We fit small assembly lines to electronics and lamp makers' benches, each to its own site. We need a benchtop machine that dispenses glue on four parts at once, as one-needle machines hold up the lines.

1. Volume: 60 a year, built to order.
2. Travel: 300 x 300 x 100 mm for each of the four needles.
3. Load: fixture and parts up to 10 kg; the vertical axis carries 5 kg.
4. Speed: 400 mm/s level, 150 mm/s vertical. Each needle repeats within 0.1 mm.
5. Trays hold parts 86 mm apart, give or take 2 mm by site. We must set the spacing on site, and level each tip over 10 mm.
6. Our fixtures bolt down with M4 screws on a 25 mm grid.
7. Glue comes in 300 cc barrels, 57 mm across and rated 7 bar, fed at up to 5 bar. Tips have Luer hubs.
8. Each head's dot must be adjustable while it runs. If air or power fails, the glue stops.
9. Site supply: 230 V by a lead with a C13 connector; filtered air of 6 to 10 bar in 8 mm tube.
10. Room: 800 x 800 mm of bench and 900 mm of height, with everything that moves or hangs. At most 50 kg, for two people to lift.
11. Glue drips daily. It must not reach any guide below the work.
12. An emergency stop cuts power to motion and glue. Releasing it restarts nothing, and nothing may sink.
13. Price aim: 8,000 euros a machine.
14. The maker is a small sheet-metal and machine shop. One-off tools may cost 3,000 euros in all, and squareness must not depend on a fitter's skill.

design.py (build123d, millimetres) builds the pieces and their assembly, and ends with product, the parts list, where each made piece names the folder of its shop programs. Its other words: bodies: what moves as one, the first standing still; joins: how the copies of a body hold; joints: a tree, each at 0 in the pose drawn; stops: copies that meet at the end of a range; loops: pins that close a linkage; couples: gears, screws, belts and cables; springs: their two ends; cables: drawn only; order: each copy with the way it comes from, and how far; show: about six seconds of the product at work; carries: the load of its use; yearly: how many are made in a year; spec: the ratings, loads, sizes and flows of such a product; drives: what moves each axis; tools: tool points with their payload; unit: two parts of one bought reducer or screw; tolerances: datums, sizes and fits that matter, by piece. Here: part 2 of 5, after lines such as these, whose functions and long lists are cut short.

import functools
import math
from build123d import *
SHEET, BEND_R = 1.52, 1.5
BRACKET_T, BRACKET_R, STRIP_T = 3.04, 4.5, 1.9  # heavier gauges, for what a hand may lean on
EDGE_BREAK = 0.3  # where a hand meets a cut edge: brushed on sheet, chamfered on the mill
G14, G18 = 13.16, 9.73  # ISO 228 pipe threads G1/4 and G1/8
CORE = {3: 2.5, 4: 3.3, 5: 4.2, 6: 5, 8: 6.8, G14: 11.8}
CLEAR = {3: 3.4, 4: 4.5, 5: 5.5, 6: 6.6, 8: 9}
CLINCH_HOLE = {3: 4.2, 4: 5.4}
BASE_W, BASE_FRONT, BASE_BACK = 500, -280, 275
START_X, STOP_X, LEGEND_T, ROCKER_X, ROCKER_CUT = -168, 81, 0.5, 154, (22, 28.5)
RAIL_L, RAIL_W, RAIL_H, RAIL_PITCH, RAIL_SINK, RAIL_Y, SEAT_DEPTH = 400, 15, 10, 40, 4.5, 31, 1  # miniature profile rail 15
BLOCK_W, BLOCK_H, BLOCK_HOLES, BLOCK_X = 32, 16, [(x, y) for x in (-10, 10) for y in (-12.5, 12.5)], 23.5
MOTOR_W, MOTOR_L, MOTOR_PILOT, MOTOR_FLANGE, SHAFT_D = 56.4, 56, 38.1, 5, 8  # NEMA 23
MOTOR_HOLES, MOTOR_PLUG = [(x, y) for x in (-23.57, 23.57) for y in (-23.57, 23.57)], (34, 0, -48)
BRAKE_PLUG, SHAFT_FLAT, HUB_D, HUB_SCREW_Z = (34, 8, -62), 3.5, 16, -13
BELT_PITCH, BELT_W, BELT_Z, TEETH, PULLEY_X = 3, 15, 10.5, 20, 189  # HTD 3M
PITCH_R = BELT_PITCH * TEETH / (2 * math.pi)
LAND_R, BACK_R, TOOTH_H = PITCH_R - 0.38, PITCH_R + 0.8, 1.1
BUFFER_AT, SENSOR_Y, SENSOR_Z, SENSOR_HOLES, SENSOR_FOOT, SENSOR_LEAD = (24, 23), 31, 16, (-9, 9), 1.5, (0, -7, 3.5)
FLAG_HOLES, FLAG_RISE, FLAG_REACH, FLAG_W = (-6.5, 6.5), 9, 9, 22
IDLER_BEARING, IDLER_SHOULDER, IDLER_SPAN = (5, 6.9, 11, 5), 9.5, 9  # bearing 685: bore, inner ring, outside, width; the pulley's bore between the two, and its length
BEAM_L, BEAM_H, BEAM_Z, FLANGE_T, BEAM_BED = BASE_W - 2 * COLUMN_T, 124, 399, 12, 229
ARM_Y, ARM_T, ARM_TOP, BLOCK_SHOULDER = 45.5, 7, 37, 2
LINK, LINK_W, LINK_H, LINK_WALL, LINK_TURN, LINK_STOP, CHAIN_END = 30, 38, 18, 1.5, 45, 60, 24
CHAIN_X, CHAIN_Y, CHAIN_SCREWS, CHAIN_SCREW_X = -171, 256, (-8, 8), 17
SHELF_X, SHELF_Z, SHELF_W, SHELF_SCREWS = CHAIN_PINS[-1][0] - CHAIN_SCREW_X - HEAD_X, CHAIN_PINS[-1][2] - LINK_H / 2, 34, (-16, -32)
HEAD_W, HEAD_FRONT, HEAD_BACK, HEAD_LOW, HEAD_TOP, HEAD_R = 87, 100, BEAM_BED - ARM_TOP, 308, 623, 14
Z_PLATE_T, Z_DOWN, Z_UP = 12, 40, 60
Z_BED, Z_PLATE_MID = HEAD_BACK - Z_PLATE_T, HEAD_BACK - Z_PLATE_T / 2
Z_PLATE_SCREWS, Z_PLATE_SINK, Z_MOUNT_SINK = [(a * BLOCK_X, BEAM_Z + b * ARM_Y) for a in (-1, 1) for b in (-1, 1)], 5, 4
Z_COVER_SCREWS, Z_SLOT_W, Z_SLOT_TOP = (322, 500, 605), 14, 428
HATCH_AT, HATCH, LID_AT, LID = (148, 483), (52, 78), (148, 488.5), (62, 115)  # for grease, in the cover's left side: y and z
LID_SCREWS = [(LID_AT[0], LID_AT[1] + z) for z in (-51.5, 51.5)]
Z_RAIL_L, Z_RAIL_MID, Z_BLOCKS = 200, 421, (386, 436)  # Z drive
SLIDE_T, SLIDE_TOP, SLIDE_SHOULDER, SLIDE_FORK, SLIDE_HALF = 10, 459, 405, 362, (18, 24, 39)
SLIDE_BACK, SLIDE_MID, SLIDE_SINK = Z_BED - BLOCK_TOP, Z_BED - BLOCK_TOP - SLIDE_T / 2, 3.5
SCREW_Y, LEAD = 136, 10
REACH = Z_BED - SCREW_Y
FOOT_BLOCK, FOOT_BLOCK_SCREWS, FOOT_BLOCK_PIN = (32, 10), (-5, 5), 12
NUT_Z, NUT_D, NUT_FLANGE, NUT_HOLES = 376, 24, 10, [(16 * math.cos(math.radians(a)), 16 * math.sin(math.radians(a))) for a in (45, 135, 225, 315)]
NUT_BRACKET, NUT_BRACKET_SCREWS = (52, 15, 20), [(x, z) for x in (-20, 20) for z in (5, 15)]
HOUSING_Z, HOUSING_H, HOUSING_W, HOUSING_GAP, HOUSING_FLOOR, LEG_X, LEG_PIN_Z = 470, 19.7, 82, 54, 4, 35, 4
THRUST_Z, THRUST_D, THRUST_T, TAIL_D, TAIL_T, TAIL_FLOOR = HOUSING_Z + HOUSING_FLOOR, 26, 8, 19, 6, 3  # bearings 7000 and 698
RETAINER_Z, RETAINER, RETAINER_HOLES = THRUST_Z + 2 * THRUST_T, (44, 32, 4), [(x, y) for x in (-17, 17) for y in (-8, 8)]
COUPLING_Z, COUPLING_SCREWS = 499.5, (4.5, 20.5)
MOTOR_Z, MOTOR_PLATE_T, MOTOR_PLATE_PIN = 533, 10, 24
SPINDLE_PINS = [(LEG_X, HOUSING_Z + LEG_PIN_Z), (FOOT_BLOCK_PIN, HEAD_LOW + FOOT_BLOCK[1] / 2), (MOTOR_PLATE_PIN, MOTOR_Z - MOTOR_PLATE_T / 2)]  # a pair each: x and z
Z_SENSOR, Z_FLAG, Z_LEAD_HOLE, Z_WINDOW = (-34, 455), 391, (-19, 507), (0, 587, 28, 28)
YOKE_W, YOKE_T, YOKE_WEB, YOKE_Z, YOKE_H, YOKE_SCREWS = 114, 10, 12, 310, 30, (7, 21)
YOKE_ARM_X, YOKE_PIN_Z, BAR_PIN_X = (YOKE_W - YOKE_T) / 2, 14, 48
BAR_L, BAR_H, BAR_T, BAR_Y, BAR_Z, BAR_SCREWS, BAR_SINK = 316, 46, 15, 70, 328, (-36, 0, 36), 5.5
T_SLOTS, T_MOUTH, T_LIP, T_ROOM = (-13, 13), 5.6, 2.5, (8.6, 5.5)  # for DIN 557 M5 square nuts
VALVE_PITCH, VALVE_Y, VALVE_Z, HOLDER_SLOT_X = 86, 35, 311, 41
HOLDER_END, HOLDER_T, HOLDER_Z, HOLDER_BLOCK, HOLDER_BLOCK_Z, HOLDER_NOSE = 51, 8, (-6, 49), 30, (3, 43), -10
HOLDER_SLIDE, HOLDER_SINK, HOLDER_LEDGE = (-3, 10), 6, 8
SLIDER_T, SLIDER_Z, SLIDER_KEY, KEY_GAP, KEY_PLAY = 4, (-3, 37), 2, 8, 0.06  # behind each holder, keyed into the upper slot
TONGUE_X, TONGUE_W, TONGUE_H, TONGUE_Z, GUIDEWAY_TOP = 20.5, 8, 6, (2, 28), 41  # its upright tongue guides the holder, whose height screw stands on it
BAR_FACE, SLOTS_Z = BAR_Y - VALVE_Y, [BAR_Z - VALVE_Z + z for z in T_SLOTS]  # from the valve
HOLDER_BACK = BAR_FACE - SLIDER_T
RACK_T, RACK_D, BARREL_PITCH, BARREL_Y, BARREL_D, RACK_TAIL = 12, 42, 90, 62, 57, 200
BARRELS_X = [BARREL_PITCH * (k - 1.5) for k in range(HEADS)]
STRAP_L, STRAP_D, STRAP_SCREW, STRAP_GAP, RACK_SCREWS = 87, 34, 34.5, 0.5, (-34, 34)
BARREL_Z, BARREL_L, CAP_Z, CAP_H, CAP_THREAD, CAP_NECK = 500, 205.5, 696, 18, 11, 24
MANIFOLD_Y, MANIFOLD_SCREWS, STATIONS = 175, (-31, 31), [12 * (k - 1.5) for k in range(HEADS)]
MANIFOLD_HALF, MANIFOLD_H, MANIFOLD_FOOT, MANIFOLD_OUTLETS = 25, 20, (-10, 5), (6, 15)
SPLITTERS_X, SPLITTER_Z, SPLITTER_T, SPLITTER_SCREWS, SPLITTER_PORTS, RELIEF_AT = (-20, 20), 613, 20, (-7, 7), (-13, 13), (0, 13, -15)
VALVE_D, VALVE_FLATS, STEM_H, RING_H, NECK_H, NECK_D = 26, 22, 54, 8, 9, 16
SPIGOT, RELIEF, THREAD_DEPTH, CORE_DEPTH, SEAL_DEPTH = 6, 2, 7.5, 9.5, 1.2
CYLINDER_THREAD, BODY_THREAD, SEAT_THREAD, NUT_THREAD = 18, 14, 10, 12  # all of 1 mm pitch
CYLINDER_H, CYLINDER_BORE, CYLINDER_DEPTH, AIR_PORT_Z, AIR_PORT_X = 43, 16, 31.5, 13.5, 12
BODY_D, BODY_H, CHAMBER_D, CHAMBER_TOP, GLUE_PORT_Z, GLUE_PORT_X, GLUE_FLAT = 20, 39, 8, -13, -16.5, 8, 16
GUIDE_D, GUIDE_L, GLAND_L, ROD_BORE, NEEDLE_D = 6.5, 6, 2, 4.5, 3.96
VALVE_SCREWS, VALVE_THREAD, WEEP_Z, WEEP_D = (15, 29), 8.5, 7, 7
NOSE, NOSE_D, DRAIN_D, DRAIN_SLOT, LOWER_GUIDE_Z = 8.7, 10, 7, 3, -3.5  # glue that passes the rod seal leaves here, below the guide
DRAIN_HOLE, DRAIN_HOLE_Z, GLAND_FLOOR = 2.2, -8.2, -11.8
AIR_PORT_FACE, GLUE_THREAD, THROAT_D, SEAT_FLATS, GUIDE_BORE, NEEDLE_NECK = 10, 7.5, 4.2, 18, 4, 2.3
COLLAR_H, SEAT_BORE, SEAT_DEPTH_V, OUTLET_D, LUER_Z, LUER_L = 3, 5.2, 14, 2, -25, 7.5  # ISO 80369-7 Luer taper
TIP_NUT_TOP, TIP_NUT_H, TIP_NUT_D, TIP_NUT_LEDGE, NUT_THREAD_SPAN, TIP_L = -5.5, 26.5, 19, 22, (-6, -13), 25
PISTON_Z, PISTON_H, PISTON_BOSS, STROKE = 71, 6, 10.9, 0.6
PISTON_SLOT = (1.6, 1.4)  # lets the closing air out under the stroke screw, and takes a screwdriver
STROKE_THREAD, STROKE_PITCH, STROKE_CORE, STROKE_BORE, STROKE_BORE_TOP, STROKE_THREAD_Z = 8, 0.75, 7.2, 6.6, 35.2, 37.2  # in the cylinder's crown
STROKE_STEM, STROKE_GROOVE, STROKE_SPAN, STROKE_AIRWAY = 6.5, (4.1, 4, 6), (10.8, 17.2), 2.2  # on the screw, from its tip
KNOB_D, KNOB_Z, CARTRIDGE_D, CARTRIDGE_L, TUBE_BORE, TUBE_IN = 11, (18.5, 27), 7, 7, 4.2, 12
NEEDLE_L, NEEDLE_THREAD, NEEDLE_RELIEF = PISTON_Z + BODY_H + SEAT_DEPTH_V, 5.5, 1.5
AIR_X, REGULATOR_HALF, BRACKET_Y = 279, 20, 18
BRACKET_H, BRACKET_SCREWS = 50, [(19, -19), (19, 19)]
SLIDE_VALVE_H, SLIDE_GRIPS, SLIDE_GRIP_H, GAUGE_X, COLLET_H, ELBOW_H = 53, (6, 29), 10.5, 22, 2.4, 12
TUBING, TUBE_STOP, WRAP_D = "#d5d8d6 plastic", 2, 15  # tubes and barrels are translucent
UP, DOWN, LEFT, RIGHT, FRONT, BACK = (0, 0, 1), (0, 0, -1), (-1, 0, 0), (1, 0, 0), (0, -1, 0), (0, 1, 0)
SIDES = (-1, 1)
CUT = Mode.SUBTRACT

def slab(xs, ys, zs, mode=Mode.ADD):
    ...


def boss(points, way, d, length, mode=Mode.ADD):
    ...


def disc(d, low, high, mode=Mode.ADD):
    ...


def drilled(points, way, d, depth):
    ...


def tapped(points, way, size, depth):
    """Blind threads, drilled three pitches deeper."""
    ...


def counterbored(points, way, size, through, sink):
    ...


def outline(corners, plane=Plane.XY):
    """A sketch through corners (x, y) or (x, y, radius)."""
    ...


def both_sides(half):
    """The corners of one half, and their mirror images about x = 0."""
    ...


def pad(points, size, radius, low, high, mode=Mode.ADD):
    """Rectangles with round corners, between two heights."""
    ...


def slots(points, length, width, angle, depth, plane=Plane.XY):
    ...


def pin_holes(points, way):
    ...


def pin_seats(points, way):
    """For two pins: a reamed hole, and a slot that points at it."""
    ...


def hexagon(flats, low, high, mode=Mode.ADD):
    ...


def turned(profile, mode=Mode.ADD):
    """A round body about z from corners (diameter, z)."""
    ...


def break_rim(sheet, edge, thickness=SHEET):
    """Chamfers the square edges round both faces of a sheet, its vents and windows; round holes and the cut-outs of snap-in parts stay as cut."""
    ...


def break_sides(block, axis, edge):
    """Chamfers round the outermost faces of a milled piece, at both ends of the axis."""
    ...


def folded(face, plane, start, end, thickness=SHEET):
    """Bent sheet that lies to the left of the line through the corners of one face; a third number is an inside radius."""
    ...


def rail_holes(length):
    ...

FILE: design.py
# ================================================================ Z axis
def make_z_plate():
    back = -Z_PLATE_T
    with BuildPart() as plate:
        slab((-HEAD_W / 2, HEAD_W / 2), (HEAD_LOW, HEAD_TOP), (back, 0))
        pad([(0.5, Z_RAIL_MID)], (RAIL_W + 1, Z_RAIL_L + 10), 5, -SEAT_DEPTH, 0, CUT)
        tapped([(0, Z_RAIL_MID + z, -SEAT_DEPTH) for z in rail_holes(Z_RAIL_L)], DOWN, 3, 5.5)
        counterbored([(x, z, 0) for x, z in Z_PLATE_SCREWS], DOWN, 4, Z_PLATE_T, Z_PLATE_SINK)
        counterbored([(x, z, back) for x, z in Z_MOUNTS], UP, 4, Z_PLATE_T, Z_MOUNT_SINK)
        pin_seats([(0, BEAM_Z + s * ARM_Y, back) for s in SIDES], UP)
        for x, z in SPINDLE_PINS:
            pin_seats([(s * x, z, 0) for s in SIDES], DOWN)
        tapped([(Z_SENSOR[0], Z_SENSOR[1] + z, 0) for z in SENSOR_HOLES], DOWN, 3, 6)
        drilled([(*Z_LEAD_HOLE, 0)], DOWN, CLEAR[4], Z_PLATE_T)
        pad([Z_WINDOW[:2]], Z_WINDOW[2:], 5, back, 0, CUT)
        drilled([(SHELF_X, SHELF_Z + z, 0) for z in SHELF_SCREWS], DOWN, 4, Z_PLATE_T)
        tapped([(x + a, SPLITTER_Z, back) for x in SPLITTERS_X for a in SPLITTER_SCREWS], UP, 3, 6)
        tapped([(x, HEAD_TOP, back / 2) for x in RACK_SCREWS], FRONT, 5, 11)
        for s in SIDES:
            tapped([(s * HEAD_W / 2, z, back / 2) for z in Z_COVER_SCREWS], (-s, 0, 0), 3, 6)
    return plate.part


Z_MOUNTS = [*[(s * LEG_X, HOUSING_Z + 10) for s in SIDES], *[(x, HEAD_LOW + FOOT_BLOCK[1] / 2) for x in FOOT_BLOCK_SCREWS],
            *[(x, MOTOR_Z - MOTOR_PLATE_T / 2) for x in (-LEG_X, 0, LEG_X)]]


def make_z_slide():
    fork, neck, body = SLIDE_HALF
    half = [(fork, SLIDE_FORK, 5), (fork, YOKE_Z), (YOKE_W / 2, YOKE_Z), (YOKE_W / 2, YOKE_Z + YOKE_H), (body, YOKE_Z + YOKE_H, 5),
            (body, SLIDE_SHOULDER), (neck, SLIDE_SHOULDER, 5), (neck, SLIDE_TOP)]
    with BuildPart() as slide:
        extrude(outline(both_sides(half)), SLIDE_T)
        slab((BLOCK_W / 2, neck - 1), (SLIDE_FORK, SLIDE_TOP), (-BLOCK_SHOULDER, 0))  # rests against the right side of both blocks
        counterbored([(x, z + y, SLIDE_T) for z in Z_BLOCKS for y, x in BLOCK_HOLES], DOWN, 3, SLIDE_T, SLIDE_SINK)
        drilled([(x, NUT_Z + z, -BLOCK_SHOULDER) for x, z in NUT_BRACKET_SCREWS], UP, 4, SLIDE_T + BLOCK_SHOULDER)
        drilled([(s * YOKE_ARM_X, YOKE_Z + z, 0) for s in SIDES for z in YOKE_SCREWS], UP, CLEAR[5], SLIDE_T)
        pin_seats([(s * YOKE_ARM_X, YOKE_Z + YOKE_PIN_Z, SLIDE_T) for s in SIDES], DOWN)
        tapped([(Z_SENSOR[0] + FLAG_RISE, Z_FLAG + z, 0) for z in FLAG_HOLES], UP, 3, 6)
    return slide.part


def make_nut_bracket():  # it takes its place from the screw, and is tightened last
    width, nose, height = NUT_BRACKET
    with BuildPart() as bracket:
        slab((-width / 2, width / 2), (-nose, SLIDE_BACK - SLIDE_T - SCREW_Y), (0, height))
        disc(NUT_D + 0.2, 0, height, CUT)
        tapped([(x, y, 0) for x, y in NUT_HOLES], UP, 4, 8)
        drilled([(x, -nose, z) for x, z in NUT_BRACKET_SCREWS], BACK, CLEAR[4], width)
    return bracket.part


def bearing_seat(d, floor, top, through):
    """A bore with a lead-in, a shoulder and a way through."""
    turned([(0, 0), (through, 0), (through, floor), (d, floor), (d, top - 0.4), (d + 0.8, top), (0, top)], CUT)


def make_bearing_housing():
    with BuildPart() as housing:
        extrude(outline(both_sides([(HOUSING_W / 2, -20, 8), (HOUSING_W / 2, REACH), (HOUSING_GAP / 2, REACH), (HOUSING_GAP / 2, 17, 5)])), HOUSING_H)
        bearing_seat(THRUST_D, HOUSING_FLOOR, HOUSING_H, THRUST_D - 4)
        tapped([(x, y, HOUSING_H) for x, y in RETAINER_HOLES], DOWN, 3, 7)
        tapped([(s * LEG_X, REACH, 10) for s in SIDES], FRONT, 4, 9.5)
        pin_holes([(s * LEG_X, REACH, LEG_PIN_Z) for s in SIDES], FRONT)
    return housing.part


def make_bearing_retainer():
    with BuildPart() as retainer:
        pad([(0, 0)], RETAINER[:2], 4, 0, RETAINER[2])
        disc(THRUST_D - 4, 0, RETAINER[2], CUT)
        drilled([(x, y, 0) for x, y in RETAINER_HOLES], UP, CLEAR[3], RETAINER[2])
    return retainer.part


def make_tail_support():
    width, height = FOOT_BLOCK
    with BuildPart() as support:
        extrude(outline(both_sides([(width / 2, -width / 2, 8), (width / 2, REACH)])), height)
        bearing_seat(TAIL_D, TAIL_FLOOR, height, TAIL_D - 3)
        tapped([(x, REACH, height / 2) for x in FOOT_BLOCK_SCREWS], FRONT, 4, 9.5)
        pin_holes([(s * FOOT_BLOCK_PIN, REACH, height / 2) for s in SIDES], FRONT)
    return support.part


def make_motor_plate():
    with BuildPart() as plate:
        extrude(outline(both_sides([(HOUSING_W / 2, -30, 10), (HOUSING_W / 2, REACH)])), -MOTOR_PLATE_T)
        disc(MOTOR_PILOT + 0.1, -MOTOR_PLATE_T, 0, CUT)
        drilled([(x, y, 0) for x, y in MOTOR_HOLES], DOWN, 4, MOTOR_PLATE_T)
        tapped([(x, REACH, -MOTOR_PLATE_T / 2) for x in (-LEG_X, 0, LEG_X)], FRONT, 4, 9.5)
        pin_holes([(s * MOTOR_PLATE_PIN, REACH, -MOTOR_PLATE_T / 2) for s in SIDES], FRONT)
    return plate.part


def make_z_cover(edge=EDGE_BREAK):
    half, depth = HEAD_W / 2 + SHEET, HEAD_BACK - HEAD_FRONT
    with BuildPart() as cover:
        folded([(-half, depth), (-half, 0, HEAD_R), (half, 0, HEAD_R), (half, depth)], Plane.XY, 0, HEAD_TOP - HEAD_LOW)
        slots([(SLIDE_MID - HEAD_FRONT, 0)], 2 * (Z_SLOT_TOP - HEAD_LOW), Z_SLOT_W, 90, 2 * half, Plane.YZ.offset(-half))
        drilled([(-half, depth - Z_PLATE_T / 2, z - HEAD_LOW) for z in Z_COVER_SCREWS], RIGHT, 4, 2 * half)
        with BuildSketch(Plane.YZ.offset(-half)):
            with Locations((HATCH_AT[0] - HEAD_FRONT, HATCH_AT[1] - HEAD_LOW)):
                RectangleRounded(*HATCH, 5)
        extrude(amount=SHEET, mode=CUT)
        drilled([(-half, y - HEAD_FRONT, z - HEAD_LOW) for y, z in LID_SCREWS], RIGHT, CLINCH_HOLE[3], SHEET)
        break_rim(cover, edge)
    return cover.part


def make_hatch_lid():  # behind it lie ball screw, rail and coupling
    with BuildPart() as lid:
        pad([(0, 0)], LID, 5, 0, SHEET)
        drilled([(0, z - LID_AT[1], 0) for _, z in LID_SCREWS], UP, 3.8, SHEET)
    return lid.part


def make_bar_yoke():
    depth = SLIDE_BACK - SLIDE_T - BAR_Y - BAR_T
    with BuildPart() as yoke:
        extrude(outline(both_sides([(YOKE_W / 2, 0), (YOKE_W / 2, depth), (YOKE_W / 2 - YOKE_T, depth), (YOKE_W / 2 - YOKE_T, YOKE_WEB, 7)])), YOKE_H)
        drilled([(x, 0, BAR_Z - YOKE_Z) for x in BAR_SCREWS], BACK, 5, YOKE_WEB)
        tapped([(s * YOKE_ARM_X, depth, z) for s in SIDES for z in YOKE_SCREWS], FRONT, 5, 11.5)
        pin_holes([(s * YOKE_ARM_X, depth, YOKE_PIN_Z) for s in SIDES], FRONT)
        pin_holes([(s * BAR_PIN_X, 0, BAR_Z - YOKE_Z) for s in SIDES], BACK)
    return yoke.part


def make_valve_bar(edge=EDGE_BREAK):
    length = (-BAR_L / 2, BAR_L / 2)
    with BuildPart() as bar:
        slab(length, (-BAR_H / 2, BAR_H / 2), (-BAR_T, 0))
        for y in T_SLOTS:
            slab(length, (y - T_MOUTH / 2, y + T_MOUTH / 2), (-T_LIP, 0), CUT)
            slab(length, (y - T_ROOM[0] / 2, y + T_ROOM[0] / 2), (-T_LIP - T_ROOM[1], -T_LIP), CUT)
        counterbored([(x, 0, 0) for x in BAR_SCREWS], DOWN, 5, BAR_T, BAR_SINK)
        pin_seats([(s * BAR_PIN_X, 0, -BAR_T) for s in SIDES], UP)
        break_sides(bar, Axis.Z, edge)
    return bar.part


KEY_SPAN = [SLOTS_Z[1] + s * (T_MOUTH - KEY_PLAY) / 2 for s in SIDES]
TONGUE_SPAN, TONGUE_FACE = [TONGUE_X + s * (TONGUE_W - KEY_PLAY) / 2 for s in SIDES], HOLDER_BACK - TONGUE_H + 0.3


def make_holder_slider():
    with BuildPart() as slider:
        slab((VALVE_FLATS / 2, HOLDER_END), (HOLDER_BACK, BAR_FACE), SLIDER_Z)
        for xs in ((VALVE_FLATS / 2, HOLDER_SLOT_X - KEY_GAP / 2), (HOLDER_SLOT_X + KEY_GAP / 2, HOLDER_END)):
            slab(xs, (BAR_FACE, BAR_FACE + SLIDER_KEY), KEY_SPAN)
        slab(TONGUE_SPAN, (TONGUE_FACE, HOLDER_BACK), TONGUE_Z)
        drilled([(HOLDER_SLOT_X, HOLDER_BACK, z) for z in SLOTS_Z], BACK, CLEAR[5], SLIDER_T)
    return slider.part


GUIDEWAY, GUIDEWAY_R = (HOLDER_Z[0] - 6, GUIDEWAY_TOP), 3


def make_valve_holder():
    face, (low, high) = VALVE_FLATS / 2, HOLDER_SLIDE
    with BuildPart() as holder:
        slab((face - HOLDER_LEDGE, HOLDER_END), (HOLDER_BACK - HOLDER_T, HOLDER_BACK), HOLDER_Z)
        slab((face - HOLDER_LEDGE, HOLDER_BLOCK), (HOLDER_NOSE, HOLDER_BACK), HOLDER_BLOCK_Z)
        slab((0, face), (HOLDER_NOSE, face), HOLDER_Z, CUT)  # two flats of the valve lie in this corner
        extrude(outline([(TONGUE_X + s * TONGUE_W / 2, z, GUIDEWAY_R) for s in SIDES for z in GUIDEWAY[::s]], Plane.XZ.offset(-HOLDER_BACK)), TONGUE_H, mode=CUT)
        slots([(HOLDER_SLOT_X, z + (low + high) / 2) for z in SLOTS_Z], high - low + CLEAR[5], CLEAR[5], 90, -HOLDER_BACK, Plane.XZ)
        counterbored([(HOLDER_BLOCK, 0, z) for z in VALVE_SCREWS], LEFT, 5, HOLDER_BLOCK, HOLDER_SINK)
        drilled([(TONGUE_X, HOLDER_BACK - TONGUE_H / 2, HOLDER_Z[1])], DOWN, 4, HOLDER_Z[1] - GUIDEWAY_TOP + 1)
    return holder.part


def make_barrel_rack():
    end, tail = BARRELS_X[-1] + STRAP_L / 2, HEAD_W / 2 + SHEET
    with BuildPart() as rack:
        extrude(outline(both_sides([(end, STRAP_GAP), (end, RACK_D, 6), (tail, RACK_D, 10), (tail, RACK_TAIL - BARREL_Y, 3)])), RACK_T)
        drilled([(x, 0, 0) for x in BARRELS_X], UP, BARREL_D, RACK_T)
        tapped([(x + s * STRAP_SCREW, STRAP_GAP, RACK_T / 2) for x in BARRELS_X for s in SIDES], BACK, 5, 12)
        counterbored([(x, Z_PLATE_MID - BARREL_Y, RACK_T) for x in RACK_SCREWS], DOWN, 5, RACK_T, BAR_SINK)
        drilled([(x, MANIFOLD_Y + MANIFOLD_FOOT[0] - BARREL_Y, 0) for x in MANIFOLD_SCREWS], UP, 4, RACK_T)
    return rack.part


def make_barrel_clamp():
    with BuildPart() as clamp:
        extrude(outline(both_sides([(STRAP_L / 2, -STRAP_D, 3), (STRAP_L / 2, -STRAP_GAP)])), RACK_T)
        disc(BARREL_D, 0, RACK_T, CUT)
        drilled([(s * STRAP_SCREW, 0, RACK_T / 2) for s in SIDES], FRONT, CLEAR[5], STRAP_D)
    return clamp.part


# ================================================================ needle valve
# Yoke, cylinder and fluid body are a numbered set: the two are screwed home on their yoke and marked on its tapped side, and their ports are milled on the marks.
def spigot(thread, z, way):
    """Corners of a male thread with its relief, from the shoulder at z outward."""
    return [(thread - 1.6, z), (thread - 1.6, z + way * RELIEF), (thread, z + way * RELIEF), (thread, z + way * (SPIGOT - 0.7)), (thread - 1.4, z + way * SPIGOT)]


def socket(thread, z, way, sealed):
    """Corners of a female thread, from its mouth at z inward; a sealed one starts with the room for an O-ring."""
    mouth = [(thread + 3.8, z), (thread + 3.8, z + way * SEAL_DEPTH), (thread, z + way * SEAL_DEPTH)] if sealed else [(thread, z)]
    return [*mouth, (thread, z + way * THREAD_DEPTH), (thread - 1, z + way * THREAD_DEPTH), (thread - 1, z + way * CORE_DEPTH)]


CYLINDER_BARREL = [(CYLINDER_THREAD - 1, AIR_PORT_Z + 3), (CYLINDER_BORE, AIR_PORT_Z + 4.5), (CYLINDER_BORE, CYLINDER_DEPTH)]  # the seal passes the port without touching it
CYLINDER_CROWN = [(18, CYLINDER_H), (VALVE_D, CYLINDER_H - 5)]
CROWN_BORE = [(STROKE_BORE, CYLINDER_DEPTH), (STROKE_BORE, STROKE_BORE_TOP), (STROKE_CORE, STROKE_BORE_TOP + 0.8)]
GLUE_GLAND = [(GUIDE_D + 0.6, -CORE_DEPTH), (GUIDE_D, -CORE_DEPTH - 0.8), (GUIDE_D, GLAND_FLOOR)]  # with a lead-in of 20 degrees
DRAIN_ROOM = [(DRAIN_D, -NOSE), (DRAIN_D, LOWER_GUIDE_Z - 0.5), (GUIDE_D, LOWER_GUIDE_Z), (GUIDE_D, LOWER_GUIDE_Z + GUIDE_L)]
YOKE_NOSE = [(NOSE_D, -NOSE), (NOSE_D, -SPIGOT)]
SEAT_NOSE = [(3.95, LUER_Z - LUER_L), (4.4, LUER_Z), (6, LUER_Z), (6, -16), (8, -16), (8, -13), (NUT_THREAD - 1.4, -13), (NUT_THREAD, -12.3), (NUT_THREAD, -COLLAR_H - 3)]
TIP_NUT_CONE = [(9.3, -TIP_NUT_H), (TIP_NUT_D, -7)]
TIP_NUT_RIM, TIP_NUT_BORES = [(TIP_NUT_D - 3, 0), (TIP_NUT_D, -1.5)], (8.4, 6.9)  # for ISO 80369-7 hubs: lugs of 7.8, body to 6.73
PISTON_D, PISTON_GROOVE, PISTON_BOSS_D = CYLINDER_BORE - 0.1, (13.3, 2, 4), 8  # a light squeeze, for little drag
PISTON_CROWN = [(PISTON_BOSS_D, PISTON_BOSS), (PISTON_BOSS_D, PISTON_H), (PISTON_D - 1, PISTON_H), (PISTON_D, PISTON_H - 0.5)]


def make_air_cylinder():
    with BuildPart() as cylinder:
        turned([(VALVE_D, 0), *socket(CYLINDER_THREAD, 0, 1, True), *CYLINDER_BARREL, *CROWN_BORE,
                (STROKE_CORE, STROKE_THREAD_Z), (STROKE_THREAD, STROKE_THREAD_Z), (STROKE_THREAD, CYLINDER_H), *CYLINDER_CROWN])
        drilled([(AIR_PORT_X, 0, AIR_PORT_Z)], RIGHT, AIR_PORT_FACE, VALVE_D)
        drilled([(0, 0, AIR_PORT_Z)], RIGHT, 5, VALVE_D)
    return cylinder.part


STROKE_POINT = [(STROKE_STEM - 0.8, 0), (STROKE_STEM, 0.4), (STROKE_STEM, STROKE_SPAN[0] - 0.75), (STROKE_THREAD, STROKE_SPAN[0])]
CARTRIDGE_SEAT = [(CARTRIDGE_D + 0.6, KNOB_Z[1]), (CARTRIDGE_D, KNOB_Z[1] - 0.3), (CARTRIDGE_D, KNOB_Z[1] - CARTRIDGE_L)]
KNOB_RIM = [(KNOB_D - 1, KNOB_Z[1]), (KNOB_D, KNOB_Z[1] - 0.5)]


def make_stroke_screw():
    """Turned by its knurled head while the valve works: 0 to 1.5 of lift in two turns. The closing air runs through it, and its tube swivels."""
    root, low, high = STROKE_GROOVE
    neck, stop = STROKE_THREAD - 1, KNOB_Z[1] - TUBE_IN
    with BuildPart() as screw:
        turned([*STROKE_POINT[:2], (STROKE_STEM, low), (root, low), (root, high), (STROKE_STEM, high), *STROKE_POINT[2:], (STROKE_THREAD, STROKE_SPAN[1]),
                (neck, STROKE_SPAN[1]), (neck, KNOB_Z[0]), (KNOB_D, KNOB_Z[0]), *KNOB_RIM[::-1], *CARTRIDGE_SEAT,
                (TUBE_BORE, KNOB_Z[1] - CARTRIDGE_L), (TUBE_BORE, stop), (STROKE_AIRWAY, stop), (STROKE_AIRWAY, 0)])
    return screw.part


def make_valve_yoke():
    ring, top = STEM_H - RING_H, STEM_H + SPIGOT
    with BuildPart() as yoke:
        turned([(VALVE_D, 0), (VALVE_D, ring - NECK_H), (NECK_D, ring - NECK_H), (NECK_D, ring), (VALVE_D, ring), (VALVE_D, STEM_H), *spigot(CYLINDER_THREAD, STEM_H, 1),
                (GUIDE_D, top), (GUIDE_D, top - GUIDE_L - GLAND_L), (ROD_BORE, top - GUIDE_L - GLAND_L), (ROD_BORE, LOWER_GUIDE_Z + GUIDE_L), *DRAIN_ROOM[::-1],
                *YOKE_NOSE, *spigot(BODY_THREAD, 0, -1)[::-1]])
        slab((-DRAIN_SLOT / 2, DRAIN_SLOT / 2), (-NOSE_D, NOSE_D), (-NOSE, -SPIGOT - 0.5), CUT)
        with BuildSketch():
            Rectangle(2 * VALVE_D, 2 * VALVE_D)
            Rectangle(VALVE_FLATS, VALVE_FLATS, mode=CUT)
        extrude(amount=ring - NECK_H, mode=CUT)
        drilled([(0, -VALVE_D / 2, WEEP_Z)], BACK, WEEP_D, VALVE_D)
        drilled([(-VALVE_D / 2, 0, z) for z in VALVE_SCREWS], RIGHT, CORE[5], VALVE_D)
        drilled([(VALVE_FLATS / 2, 0, z) for z in VALVE_SCREWS], LEFT, 5, VALVE_THREAD)
    return yoke.part


def make_fluid_body():
    with BuildPart() as body:
        turned([(BODY_D, 0), *socket(BODY_THREAD, 0, -1, False), *GLUE_GLAND, (THROAT_D, GLAND_FLOOR), (THROAT_D, CHAMBER_TOP), (CHAMBER_D, CHAMBER_TOP),
                (CHAMBER_D, CORE_DEPTH - BODY_H), *socket(SEAT_THREAD, -BODY_H, 1, True)[::-1], (BODY_D, -BODY_H)])
        slab((GLUE_PORT_X, BODY_D), (-BODY_D, BODY_D), (GLUE_PORT_Z - GLUE_FLAT / 2, GLUE_PORT_Z + GLUE_FLAT / 2), CUT)
        drilled([(GLUE_PORT_X, 0, GLUE_PORT_Z)], LEFT, 6, GLUE_THREAD)
        drilled([(GLUE_PORT_X, 0, GLUE_PORT_Z)], LEFT, CORE[6], GLUE_PORT_X)
        drilled([(0, 0, DRAIN_HOLE_Z)], BACK, DRAIN_HOLE, BODY_D)
    return body.part


def make_valve_seat():
    with BuildPart() as seat:
        turned([*SEAT_NOSE, (NUT_THREAD - 1.6, -COLLAR_H - 3), (NUT_THREAD - 1.6, -COLLAR_H), (BODY_D, -COLLAR_H), (BODY_D, 0), *spigot(SEAT_THREAD, 0, 1),
                (SEAT_BORE, SPIGOT), (SEAT_BORE, -SEAT_DEPTH_V), (OUTLET_D, -SEAT_DEPTH_V), (OUTLET_D, LUER_Z - LUER_L)])
        for s in SIDES:  # spanner flats
            slab((s * SEAT_FLATS / 2, s * BODY_D), (-BODY_D, BODY_D), (-COLLAR_H, 0), CUT)
    return seat.part


def make_tip_nut():
    wide, narrow = TIP_NUT_BORES
    with BuildPart() as nut:
        turned([*TIP_NUT_CONE, *TIP_NUT_RIM[::-1], *socket(NUT_THREAD, 0, -1, False), (wide, -CORE_DEPTH), (wide, -TIP_NUT_LEDGE), (narrow, -TIP_NUT_LEDGE), (narrow, -TIP_NUT_H)])
    return nut.part


def make_piston():
    root, low, high = PISTON_GROOVE
    with BuildPart() as piston:
        turned([(0, 0), (PISTON_D, 0), (PISTON_D, low), (root, low), (root, high), (PISTON_D, high), *PISTON_CROWN[::-1], (0, PISTON_BOSS)])
        tapped([(0, 0, 0)], UP, 3, NEEDLE_THREAD + 1)
        slab((-PISTON_D, PISTON_D), (-PISTON_SLOT[0] / 2, PISTON_SLOT[0] / 2), (PISTON_BOSS - PISTON_SLOT[1], PISTON_BOSS), CUT)
    return piston.part


NEEDLE_POINT = [(1, -0.5), (NEEDLE_D, (NEEDLE_D - OUTLET_D) / 2)]
NEEDLE_END = [(2.2, NEEDLE_L + NEEDLE_THREAD), (3, NEEDLE_L + NEEDLE_THREAD - 0.4)]


def make_needle():
    neck = NEEDLE_L + NEEDLE_RELIEF
    with BuildPart() as needle:
        turned([(0, NEEDLE_POINT[0][1]), *NEEDLE_POINT, (NEEDLE_D, NEEDLE_L), (NEEDLE_NECK, NEEDLE_L), (NEEDLE_NECK, neck), (3, neck), *NEEDLE_END[::-1], (0, NEEDLE_END[0][1])])
    return needle.part


GUIDE_OUTSIDE = [(GUIDE_D - 0.4, GUIDE_L), (GUIDE_D + 0.03, GUIDE_L - 0.5), (GUIDE_D + 0.03, 0)]


def make_needle_guide():
    with BuildPart() as guide:
        turned([*GUIDE_OUTSIDE, (GUIDE_BORE, 0), (GUIDE_BORE, GUIDE_L)])
    return guide.part


SPRING_D, SPRING_WIRE, SPRING_COILS, SPRING_FREE = 12, 1.2, 2.5, 13.5  # 33 N shut and 37 N open: it shuts the valve without air, against 23 N of seal drag and glue pressure
SPRING_L = STEM_H + CYLINDER_DEPTH - PISTON_Z - PISTON_H


def make_closing_spring():
    return ring(SPRING_D, SPRING_D - 2 * SPRING_WIRE, SPRING_L)


# ================================================================ air supply
def make_regulator_bracket():
    centre = AIR_X - BASE_W / 2
    with BuildPart() as bracket:
        folded([(0, 28), (0, 0, BRACKET_R), (centre + 20, 0)], Plane.XY, -BRACKET_H / 2, BRACKET_H / 2, BRACKET_T)
        fillet(bracket.edges().filter_by(Axis.Y).group_by(Axis.X)[-1], 24)
        drilled([(centre, 0, 0)], BACK, 30.5, BRACKET_T)
        drilled([(0, y, z) for y, z in BRACKET_SCREWS], RIGHT, CLEAR[4], BRACKET_T)
    return bracket.part


# ================================================================ standard parts
CAP_HEAD = {3: (5.5, 2.5), 4: (7, 3), 5: (8.5, 4), 6: (10, 5), 8: (13, 6)}  # diameter, key
PAN_HEAD = {3: (5.6, 2.4), 4: (8, 3.1)}  # diameter, height


def shank(size, length):
    return [(0, -length), (0.76 * size, -length), (size, 0.12 * size - length)]


@functools.cache
def cap_screw(size, length):
    head, key = CAP_HEAD[size]
    with BuildPart() as screw:
        turned([*shank(size, length), (size, 0), (head, 0), (head, 0.9 * size), (0.9 * head, size), (0, size)])
        hexagon(key, 0.45 * size, size, CUT)
    return screw.part


@functools.cache
def pan_screw(size, length):
    head, high = PAN_HEAD[size]
    with BuildPart() as screw:
        turned([*shank(size, length), (size, 0), (head, 0), (head, high, 0.55 * high), (0, high)])
        for a, b in ((0.5, 0.12), (0.12, 0.5)):
            slab((-a * size, a * size), (-b * size, b * size), (0.45 * high, high), CUT)
    return screw.part

@functools.cache
def flat_screw(size, length):
    with BuildPart() as screw:
        turned([*shank(size, length), (size, -0.62 * size), (2.24 * size, 0), (0, 0)])
        hexagon({4: 2.5, 6: 4}[size], -0.44 * size, 0, CUT)
    return screw.part


@functools.cache
def button_screw(size, length):
    with BuildPart() as screw:
        turned([*shank(size, length), (size, 0), (1.9 * size, 0), (1.9 * size, 0.55 * size, 0.45 * size), (0, 0.55 * size)])
        hexagon(2, 0.2 * size, size, CUT)
    return screw.part


@functools.cache
def set_screw(size, length, vent=0):
    with BuildPart() as screw:
        turned([*shank(size, length), (size, 0), (0, 0)])
        hexagon(size / 2, -0.39 * length, 0, CUT)
        if vent:
            disc(vent, -length, 0, CUT)
    return screw.part


@functools.cache
def ring(outside, bore, height):
    with BuildPart() as part:
        turned([(bore, 0), (outside, 0), (outside, height), (bore, height)])
    return part.part


def outer_ring(outside, race, width):
    """Of a ball bearing, with its shields set back."""
    land = outside - 0.35 * (outside - race)
    with BuildPart() as part:
        turned([(race + 0.1, 0.3), (land, 0.3), (land, 0), (outside, 0), (outside, width), (land, width), (land, width - 0.3), (race + 0.1, width - 0.3)])
    return part.part


@functools.cache
def hex_nut(size, flats, height):
    with BuildPart() as nut:
        hexagon(flats, 0, height)
        disc(size, 0, height, CUT)
    return nut.part


@functools.cache
def clinch_nut(size):
    outside, height = {3: (6.3, 1.5), 4: (7.9, 2)}[size]
    with BuildPart() as nut:
        turned([(size, -0.9), (CLINCH_HOLE[size], -0.9), (CLINCH_HOLE[size], 0), (outside, 0), (outside, height), (size, height)])
    return nut.part


@functools.cache
def pin(d, length):
    with BuildPart() as part:
        disc(d, 0, length)
        chamfer(part.edges().filter_by(GeomType.CIRCLE), 0.1 * d)
    return part.part


@functools.cache
def o_ring(bore):
    with BuildPart() as seal:
        Torus(bore / 2 + 0.75, 0.75)
    return seal.part


def make_square_nut():
    with BuildPart() as nut:
        slab((-4, 4), (-4, 4), (0, 4))
        disc(5, 0, 4, CUT)
    return nut.part


def make_fan_nut():
    with BuildPart() as nut:
        hexagon(7, 0, 3.2)
        turned([(0, 3.2), (6.6, 3.2), (6.6, 5, 0.5), (0, 5)])
        disc(4, 0, 5, CUT)
    return nut.part


def rubber_pad(d, end, height):
    with BuildPart() as rubber:
        turned([(0, 2), (d, 2), (end, height, 1.5), (0, height)])
    return rubber.part


def rubber_stud(d, size, length):
    with BuildPart() as stud:
        turned([*shank(size, length), (size, 0), (d, 0), (d, 2), (0, 2)])
    return stud.part


def make_z_bumper():
    with BuildPart() as bumper:
        turned([(0, 0), (10, 0), (10, -3, 1), (0, -3)])
    return bumper.part


def grommet(hole, bore):
    with BuildPart() as part:
        turned([(bore, 2), (hole + 5, 2, 0.8), (hole + 5, 0), (hole, 0), (hole, -SHEET), (hole + 1.8, -SHEET), (hole, -SHEET - 2), (bore, -SHEET - 2)])
    return part.part


TIE_BUNDLE, TIE_W, TIE_T, TIE_HEAD = 13, 3.6, 1.2, (6.4, 6.2, 4.6)


def make_cable_tie():
    inside, outside = TIE_BUNDLE / 2, TIE_BUNDLE / 2 + TIE_T
    with BuildPart() as tie:
        with Locations((-inside - TIE_T / 2, 0, -inside - TIE_HEAD[2] / 2)):
            Box(*TIE_HEAD)
            fillet(tie.edges().filter_by(Axis.Z), TIE_HEAD[0] / 5)
            fillet(tie.faces().sort_by(Axis.Z)[0].edges(), TIE_T / 3)
            Box(2 * TIE_T, TIE_W + 0.6, TIE_HEAD[2], mode=CUT)
            Box(TIE_T, TIE_W, TIE_HEAD[2])  # the tail, cut flush
        with BuildSketch(Plane.XZ):
            for radius, mode in ((outside, Mode.ADD), (inside, CUT)):
                Circle(radius, mode=mode)
                Rectangle(radius, radius, align=Align.MAX, mode=mode)
        extrude(amount=TIE_W / 2, both=True)
    return tie.part


# ================================================================ guides and drives, bought
def rail_section(play):
    wide, waist = RAIL_W / 2 + play, 6.3 + play
    return outline(both_sides([(wide, 0), (wide, 4.5), (waist, 5.8), (waist, 6.8), (wide, 8), (wide, RAIL_H + play)]), Plane.YZ)


def rail(length):
    with BuildPart() as part:
        extrude(rail_section(0), length / 2, both=True)
        with Locations(*[(x, 0, RAIL_H) for x in rail_holes(length)]):
            CounterBoreHole(1.75, 3, RAIL_SINK)
    return part.part


def make_rail_block():
    with BuildPart() as block:
        slab((-13.35, 13.35), (-BLOCK_W / 2, BLOCK_W / 2), (4, BLOCK_H))
        slab((-21.05, 21.05), (-15.5, 15.5), (4, BLOCK_H - 0.6))  # end caps with wipers
        extrude(rail_section(0.05), 22, both=True, mode=CUT)
        drilled([(x, y, BLOCK_H) for x, y in BLOCK_HOLES], DOWN, 3, 4)
    return block.part


def motor_body(low, high):
    """A length of the stepper's body, with room in its corners for the screw heads."""
    slab((-MOTOR_W / 2, MOTOR_W / 2), (-MOTOR_W / 2, MOTOR_W / 2), (low, high))
    pad([(a * MOTOR_W / 2, b * MOTOR_W / 2) for a in SIDES for b in SIDES], (19, 19), 4.8, low, high, CUT)


TIE_BOLTS = [(a * 15, b * 15, 0) for a in SIDES for b in SIDES]


def make_motor_caps():
    with BuildPart() as caps:
        boss(TIE_BOLTS, DOWN, 3, MOTOR_L)
        motor_body(-MOTOR_L, 14 - MOTOR_L)
        pad([(0, 0)], (MOTOR_W, MOTOR_W), 4.5, -MOTOR_FLANGE, 0)
        disc(MOTOR_PILOT, 0, 1.6)
        slab((MOTOR_W / 2, MOTOR_PLUG[0]), (-8, 8), (MOTOR_PLUG[2] - 4, MOTOR_PLUG[2] + 4))
        disc(SHAFT_D + 0.1, -MOTOR_L, 2, CUT)
        drilled([(x, y, 0) for x, y in MOTOR_HOLES], DOWN, 5.1, MOTOR_FLANGE)
    return caps.part


def make_motor_stator():
    with BuildPart() as stator:
        motor_body(14 - MOTOR_L, -MOTOR_FLANGE)
        disc(34.6, -MOTOR_L, 0, CUT)
        drilled(TIE_BOLTS, DOWN, 3, MOTOR_L)
    return stator.part


def motor_rotor(braked):
    with BuildPart() as rotor:
        disc(SHAFT_D, -MOTOR_L - 10 * braked, 21)
        disc(34, 15 - MOTOR_L, -MOTOR_FLANGE - 1)
        slab((3.5, 5), (-5, 5), (6, 21), CUT)
        if braked:  # the brake's friction disc
            disc(38, -MOTOR_L - 7, -MOTOR_L - 3)
    return rotor.part


def make_z_brake():
    with BuildPart() as brake:
        turned([(12, -MOTOR_L), (56, -MOTOR_L), (56, -MOTOR_L - 29, 2), (12, -MOTOR_L - 29), (12, -MOTOR_L - 7.1), (40, -MOTOR_L - 7.1), (40, -MOTOR_L - 2.9), (12, -MOTOR_L - 2.9)])
        slab((24, BRAKE_PLUG[0]), (BRAKE_PLUG[1] - 4, BRAKE_PLUG[1] + 4), (BRAKE_PLUG[2] - 3, BRAKE_PLUG[2] + 3))
    return brake.part


def toothed_wheel():
    """Twenty teeth between two flanges, centred on the belt."""
    disc(2 * LAND_R, -8.5, 8.5)
    with BuildSketch() as grooves:
        with PolarLocations(LAND_R, TEETH, 180 / TEETH):
            SlotOverall(2.6, 2)
    extrude(grooves.sketch, 8.5, both=True, mode=CUT)
    for z in (-9.5, 8.5):
        disc(23, z, z + 1)


def make_drive_pulley():
    with BuildPart() as pulley:
        toothed_wheel()
        disc(16, -16.5, -9.5)
        disc(SHAFT_D, -17, 10, CUT)
        for way in (RIGHT, BACK):
            drilled([(0, 0, -13)], way, 3, 9)
    return pulley.part


def make_idler_pulley():
    with BuildPart() as idler:
        toothed_wheel()
        turned([(0, -10), (10.99, -10), (10.99, -IDLER_SPAN / 2), (IDLER_SHOULDER, -IDLER_SPAN / 2), (IDLER_SHOULDER, IDLER_SPAN / 2), (10.99, IDLER_SPAN / 2), (10.99, 10), (0, 10)], CUT)
    return idler.part


def make_belt():
    """Its two ends butt in the middle of the clamp."""
    run, wrap = 2 * PULLEY_X, math.pi * PITCH_R

    def point(s, r):
        side, s = (1, s) if s < run + wrap else (-1, s - run - wrap)
        turn = max(s - run, 0) / PITCH_R
        return side * (min(s, run) - PULLEY_X + r * math.sin(turn)), side * r * math.cos(turn)

    tooth = [(-0.95, LAND_R + 0.02), (-0.45, LAND_R - TOOTH_H), (0.45, LAND_R - TOOTH_H), (0.95, LAND_R + 0.02)]
    with BuildPart() as belt:
        with BuildSketch():
            SlotCenterToCenter(run, 2 * BACK_R)
            Polygon(*[point(BELT_PITCH * (k + 0.5) + s, r) for k in range(2 * run // BELT_PITCH + TEETH) for s, r in tooth][::-1], align=None, mode=CUT)
        extrude(amount=BELT_W / 2, both=True)
    return belt.part


def make_ball_screw():
    length = THRUST_Z - HEAD_LOW - FOOT_BLOCK[1]
    with BuildPart() as screw:
        turned([(0, -length - 8), (7, -length - 8), (8, -length - 7.5), (8, -length), (11, -length), (12, 0.5 - length), (12, 0), (10, 0), (10, 24.5), (9, 25), (8, 25), (8, 35.5), (7, 36), (0, 36)])
        slab((-5, 5), (-5, -3.5), (26, 36), CUT)
    return screw.part


def make_ball_nut():
    with BuildPart() as nut:
        turned([(12.1, -10), (40, -10), (40, 0), (NUT_D, 0), (NUT_D, 29), (NUT_D - 2, 30), (12.1, 30)])
        slab((-20, 20), (-15, 15), (-10, 30), Mode.INTERSECT)
        drilled([(x, y, 0) for x, y in NUT_HOLES], DOWN, CLEAR[4], 10)
    return nut.part


def make_lock_nut():
    with BuildPart() as nut:
        disc(14.5, 0, 4.5)
        hexagon(14, 4.5, 8.5)
        disc(10, 0, 9, CUT)
    return nut.part


def make_coupling():
    with BuildPart() as coupling:
        turned([(SHAFT_D, 0), (20, 0), (20, 25), (SHAFT_D, 25)])
        for k in range(4):  # the cuts that let it flex
            slab((-11, 11), ((-1) ** k * 6, (-1) ** k * -11), (9.2 + 2 * k, 9.8 + 2 * k), CUT)
        drilled([(0, 0, z) for z in COUPLING_SCREWS], FRONT, 4, 11)
    return coupling.part


def make_home_sensor():
    with BuildPart() as sensor:
        pad([(0, 0)], (24, 7), 3, 0, 1.5)
        slab((-3, 3), (-7, 7), (0, 11))
        slab((-3, 3), (-2.5, 2.5), (4, 11), CUT)
        drilled([(x, 0, 0) for x in SENSOR_HOLES], UP, CLEAR[3], 2)
    return sensor.part


def chain_cheeks(x, pinned, pegged=True):
    """One end of a drag chain link: inner cheeks with pins and stop pegs, or outer cheeks with holes and curved slots."""
    inner, middle, outer, reach = LINK_W / 2 - 4, LINK_W / 2 - 2, LINK_W / 2, 10 if pinned else -10
    for s in SIDES:
        start = inner if pinned else middle + 0.1
        boss([(x, s * start, 0)], (0, s, 0), LINK_H, 1.9)
        slab((x, x + reach), (s * start, s * (start + 1.9)), (-LINK_H / 2, LINK_H / 2))
        if pinned:
            boss([(x, s * inner, 0)], (0, s, 0), 5, outer - inner)
        if pinned and pegged:
            boss([(x - 6, s * inner, 0)], (0, s, 0), 2.4, outer - inner)
    if not pinned:
        rays = [(-math.cos(math.radians(LINK_STOP * k / 4)), -math.sin(math.radians(LINK_STOP * k / 4))) for k in range(-2, 5)]
        extrude(outline([(x + r * a, r * b) for r, way in ((4.6, 1), (7.4, -1)) for a, b in rays[::way]], Plane.XZ), outer, both=True, mode=CUT)
        drilled([(x + 6 * a, -outer, 6 * b) for a, b in rays[::6]], BACK, 2.6, LINK_W)
        drilled([(x, -outer, 0)], BACK, 5.2, LINK_W)


def chain_trough(xs, bar):
    for s in SIDES:
        slab(xs, (s * (LINK_W / 2 - 4), s * LINK_W / 2), (-LINK_H / 2, LINK_H / 2))
    slab(bar, (-LINK_W / 2, LINK_W / 2), (-LINK_H / 2, LINK_WALL - LINK_H / 2))


def make_chain_link():
    with BuildPart() as link:
        chain_cheeks(LINK, False)
        chain_cheeks(0, True)
        chain_trough((10, LINK - 10), (10, LINK - 10))
        slab((10, LINK - 10), (-LINK_W / 2, LINK_W / 2), (LINK_H / 2 - LINK_WALL, LINK_H / 2))
    return link.part


def chain_end(way):
    with BuildPart() as end:
        chain_cheeks(0, way > 0, False)
        chain_trough((10 * way, CHAIN_END * way), (10 * way, CHAIN_END * way))
        for y in (-12, -4, 4, 12):
            slab((CHAIN_END * way, (CHAIN_END + 6) * way), (y - 2.5, y + 2.5), (-LINK_H / 2, LINK_WALL - LINK_H / 2))
        drilled([(CHAIN_SCREW_X * way, y, 0) for y in CHAIN_SCREWS], DOWN, CLEAR[3], LINK_H)
    return end.part


# ================================================================ glue and air parts, bought
def push_fitting(thread, length, flats, height, tube):
    top = height - COLLET_H
    with BuildPart() as body:
        turned([(0, -length), (thread - 1, -length), (thread, 0.5 - length), (thread, 0), (flats - 0.4, 0), (flats - 0.4, top - 0.6), (flats - 1.6, top),
                (tube + 2, top), (tube + 2, top + 1), (tube + 5, top + 1), (tube + 5, height), (0, height)])
        hexagon(flats, 0, 0.35 * top)
        disc(0.6 * tube, -length, height, CUT)
        disc(tube + 0.2, TUBE_STOP, height, CUT)
    return body.part


def compression_fitting(length):
    with BuildPart() as body:
        turned([(0, -length), (5, -length), (6, 0.5 - length), (6, 0), (10, 0), (10, 6.5), (12, 6.5), (12, 16.5, 1), (0, 16.5)])
        hexagon(12, 0, 4.5)
        disc(3.6, -length, TUBE_STOP, CUT)
        disc(6.2, TUBE_STOP, 17, CUT)
    return body.part


def make_cartridge():
    top = TUBE_STOP + TUBE_IN
    with BuildPart() as body:
        turned([(TUBE_BORE, top - CARTRIDGE_L), (CARTRIDGE_D - 0.4, top - CARTRIDGE_L), (CARTRIDGE_D + 0.08, top - CARTRIDGE_L + 0.6), (CARTRIDGE_D + 0.08, top),
                (6, top), (6, top + 1), (10.5, top + 1), (10.5, top + COLLET_H, 0.5), (TUBE_BORE, top + COLLET_H)])
    return body.part


def make_elbow():
    with BuildPart() as body:
        boss([(0, -6, ELBOW_H)], BACK, 10.5, 20)
        fillet(body.edges().filter_by(GeomType.CIRCLE).sort_by(Axis.Y)[0], 3)
        disc(7.6, 5, ELBOW_H)
        hexagon(8, 0, 5)
        disc(5, -4, 0)
        disc(2.5, -4, ELBOW_H, CUT)
        drilled([(0, -TUBE_STOP, ELBOW_H)], BACK, TUBE_BORE, 17)
    return body.part


def make_tip_hub():
    with BuildPart() as hub:
        turned([(4.34, -1), (7.8, -1), (7.8, -2.5), (6, -2.5), (5.6, -9), (2.6, -18), (0.9, -18), (0.9, -12), (3.85, -9.2)])
    return hub.part


def make_barrel():
    bore = BARREL_D - 4
    with BuildPart() as barrel:
        turned([(6, 0), (12, 0), (12, 10), (BARREL_D, 22, 6), (BARREL_D, BARREL_L - 10), (BARREL_D + 3, BARREL_L - 10), (BARREL_D + 3, BARREL_L), (bore, BARREL_L),
                (bore, 23.2, 4), (6, 10.7)])
    return barrel.part


def make_barrel_cap():
    with BuildPart() as cap:
        turned([(BARREL_D + 3, 0), (65, 0), (65, CAP_H, 2), (11, CAP_H), (11, CAP_NECK), (5, CAP_NECK), (5, CAP_THREAD), (BARREL_D + 3, CAP_THREAD)])
        with BuildSketch():
            with PolarLocations(32.5, 12):
                RectangleRounded(3, 6, 1.2)
        extrude(amount=CAP_H - 2.5)
    return cap.part


def make_barrel_piston():
    bore = BARREL_D - 4
    with BuildPart() as piston:
        turned([(0, -6), (bore, 0), (bore, 8), (bore - 2, 8), (bore - 2, 1), (0, -4.8)])
    return piston.part


def make_manifold():
    with BuildPart() as manifold:
        slab((-26, 26), (-MANIFOLD_HALF, MANIFOLD_HALF), (0, MANIFOLD_H))
        slab((-36, 36), (-18, -2), (0, 5))
        slab((-26, 26), (19, MANIFOLD_HALF), (MANIFOLD_H, 34))  # wiring duct with its plug
        pad([(x, -13) for x in STATIONS], (10, 24), 1, MANIFOLD_H, 32)  # valves
        pad([(x, 8.5) for x in STATIONS], (10.6, 23), 1, MANIFOLD_H, 36)  # coils
        boss([(x, -6, 32) for x in STATIONS], UP, 4, 1)  # manual overrides
        drilled([(x, -10, 0) for x in MANIFOLD_SCREWS], UP, CLEAR[4], 5)
        drilled([(x, -MANIFOLD_HALF, z) for x in STATIONS for z in MANIFOLD_OUTLETS], BACK, 4.2, 10)
        drilled([(0, MANIFOLD_HALF, MANIFOLD_H / 2)], FRONT, 6.2, 10)
    return manifold.part


def make_air_splitter():
    with BuildPart() as splitter:
        pad([(0, 10)], (36, SPLITTER_T), 3, RELIEF_AT[2], 9)
        drilled([(x, 0, 0) for x in SPLITTER_SCREWS], BACK, CLEAR[3], 20)
        drilled([(x, 14, 9) for x in SPLITTER_PORTS], DOWN, 4.2, 16)
        drilled([(0, 20, 0)], FRONT, 6.2, 10)
        drilled([(0, 14, 0)], DOWN, 4.2, 10)
        drilled([RELIEF_AT], UP, G18, 8)
        drilled([(SPLITTER_PORTS[0], 14, -5)], RIGHT, 3, SPLITTER_PORTS[-1] - SPLITTER_PORTS[0])
    return splitter.part


def make_relief_valve():
    with BuildPart() as valve:
        turned([(0, -6), (G18, -6), (G18, 0), (12, 0), (12, 24, 1.5), (0, 24)])
        hexagon(13, 0, 6)
        disc(4, -6, 5, CUT)
        drilled([(-6, 0, 10)], RIGHT, 4, 12)
    return valve.part


def make_regulator():
    with BuildPart() as body:
        boss([(0, BRACKET_Y, 0)], BACK, 27, 44)
        fillet(body.edges().filter_by(GeomType.CIRCLE).sort_by(Axis.Y)[-1], 3)
        with BuildSketch(Plane.XZ.offset(-BRACKET_Y - 18)):  # the knob's flutes
            with PolarLocations(14.2, 12):
                Circle(1.8)
        extrude(amount=-30, mode=CUT)
        boss([(0, BRACKET_Y, 0)], BACK, 30, 10)
        boss([(0, 10, 0)], BACK, 38, BRACKET_Y - 10)
        pad([(0, 0)], (31, 24), 5, -REGULATOR_HALF, REGULATOR_HALF)
        boss([(0, 0, 0)], FRONT, 26, 18)
        boss([(0, 0, 0)], RIGHT, 18, 22)
        for s in SIDES:
            drilled([(0, 0, s * REGULATOR_HALF)], (0, 0, -s), G14, 10)
        disc(5, -REGULATOR_HALF, REGULATOR_HALF, CUT)
        drilled([(22, 0, 0)], LEFT, G18, 11)
        drilled([(0, 0, 0)], RIGHT, 2, 12)
    return body.part


def make_gauge_stem():
    with BuildPart() as stem:
        slab((-6, 6), (-6, 6), (0, 8))
        disc(G18, -8, 0)
    return stem.part


def make_gauge_case():
    with BuildPart() as case:
        turned([(0, 8), (39, 8, 3), (39, 28), (41, 28), (41, 34, 1), (35, 34), (35, 33.5), (37, 33.5), (37, 32.5), (36, 32.5), (36, 30), (0, 30)])
        disc(4, 30, 32)
        extrude(outline([(2, 3), (3, 2), (-10, -10)], Plane.XY.offset(31.5)), 0.5)  # pointer
    return case.part


def make_gauge_dial():
    with BuildPart() as dial:
        with BuildSketch(Plane.XY.offset(30)):
            Circle(17.9)
            Circle(2.1, mode=CUT)
            with PolarLocations(15, 11, -45, 270, endpoint=True):
                Rectangle(3, 0.6, mode=CUT)
        extrude(amount=0.5)
    return dial.part


def make_gauge_window():
    with BuildPart() as window:
        disc(37, 32.5, 33.5)
    return window.part


def make_slide_valve():
    with BuildPart() as valve:
        disc(G14, -8, 0)
        hexagon(17, 0, 5)
        disc(22, 5, 41)
        for z in SLIDE_GRIPS:
            turned([(20, z), (22, z), (22, z + SLIDE_GRIP_H), (20, z + SLIDE_GRIP_H)], CUT)
        hexagon(19, 41, SLIDE_VALVE_H)
        disc(7, -8, SLIDE_VALVE_H, CUT)
        disc(G14, SLIDE_VALVE_H - 10, SLIDE_VALVE_H, CUT)
    return valve.part


def make_slide_valve_grip():
    with BuildPart() as grip:
        turned([(20, 0), (26, 0, 1.5), (26, SLIDE_GRIP_H, 1.5), (20, SLIDE_GRIP_H)])
    return grip.part


# ================================================================ electrics, bought
def tabs(points, top, length, width):
    for x, y in points:
        slab((x - 0.4, x + 0.4), (y - width / 2, y + width / 2), (top - length, top))


def make_start_button():
    with BuildPart() as body:
        pad([(0, 0)], (25, 19), 1, 0, 6)
        disc(16, -14, 0)
        disc(14, -22, -14)
        tabs([(3 * a, 3 * b) for a in SIDES for b in SIDES], -22, 6, 2.8)
    return body.part


def make_start_lens():
    with BuildPart() as lens:
        pad([(0, 0)], (20, 14), 1, 6, 9)
        fillet(lens.edges().group_by(Axis.Z)[-1], 0.6)
    return lens.part


def make_purge_button():
    with BuildPart() as body:
        turned([(0, -18), (10, -18), (10, -12), (12, -12), (12, 0), (14, 0), (14, 0.7), (12.4, 1.5), (0, 1.5)])
        tabs([(-2.5, 0), (2.5, 0)], -18, 5, 2.2)
    return body.part


def make_purge_cap():
    with BuildPart() as cap:
        turned([(0, 1.5), (10.5, 1.5), (10.5, 6, 2.5), (0, 6)])
    return cap.part


def make_toggle_switch():
    with BuildPart() as case:
        slab((-4, 4), (-6.6, 6.6), (-9.7, 0))
        tabs([(-2.5, 0), (2.5, 0)], -9.7, 4.2, 2)
        disc(6, 0, 9)
        disc(3.6, 6, 9, CUT)
    return case.part


def make_toggle_lever():
    with BuildPart() as lever:
        disc(3.6, 6, 8.6)
        with Locations(Location((0, 0, 8), (-7, 0, 0))):
            Cone(1, 1.5, 10.5, align=(Align.CENTER, Align.CENTER, Align.MIN))
        fillet(lever.edges().sort_by(Axis.Z)[-1], 1)
    return lever.part


def make_stop_button():
    with BuildPart() as body:
        turned([(0, -13), (22, -13), (22, 0), (29.5, 0), (29.5, 11, 1.2), (0, 11)])
    return body.part


def make_stop_head():
    with BuildPart() as head:
        turned([(0, 11), (18, 11), (18, 17), (31, 17, 1.5), (31, 31, 6), (0, 31)])
        with BuildSketch(Plane.XY.offset(31)):
            for angle in (0, 120, 240):
                SlotArc(CenterArc((0, 0), 8, angle, 80), 1.2)
        extrude(amount=-0.6, mode=CUT)
    return head.part


def make_stop_contacts():
    with BuildPart() as contacts:
        slab((-15, 15), (-15, 15), (-21, -13))
        for s in SIDES:
            slab((s * 0.2, s * 10.2), (-19, 19), (-47, -21))
    return contacts.part


def make_mains_switch():
    wide, high = ROCKER_CUT[0] / 2 - 0.15, ROCKER_CUT[1] / 2 - 0.15
    with BuildPart() as housing:
        pad([(0, 0)], (25, 31), 1, 0, 2.2)
        slab((-wide, wide), (-high, high), (-17, 0))
        extrude(outline(both_sides([(high, -11), (high + 0.7, -3), (high + 0.7, -SHEET - 0.05)]), Plane.YZ), 5, both=True)  # snap wedges
        tabs([(x, y) for x in (-5.5, 5.5) for y in (-5, 5)], -17, 9, 6.3)
    return housing.part


def make_mains_rocker():
    with BuildPart() as rocker:
        extrude(outline([(-11.5, 2.2), (11.5, 2.2), (11.5, 3.2), (0, 3.8), (-10.5, 7.5)], Plane.YZ), 8.5, both=True)
    return rocker.part


INLET_TABS = [(-7, 3), (7, 3), (0, 7)]
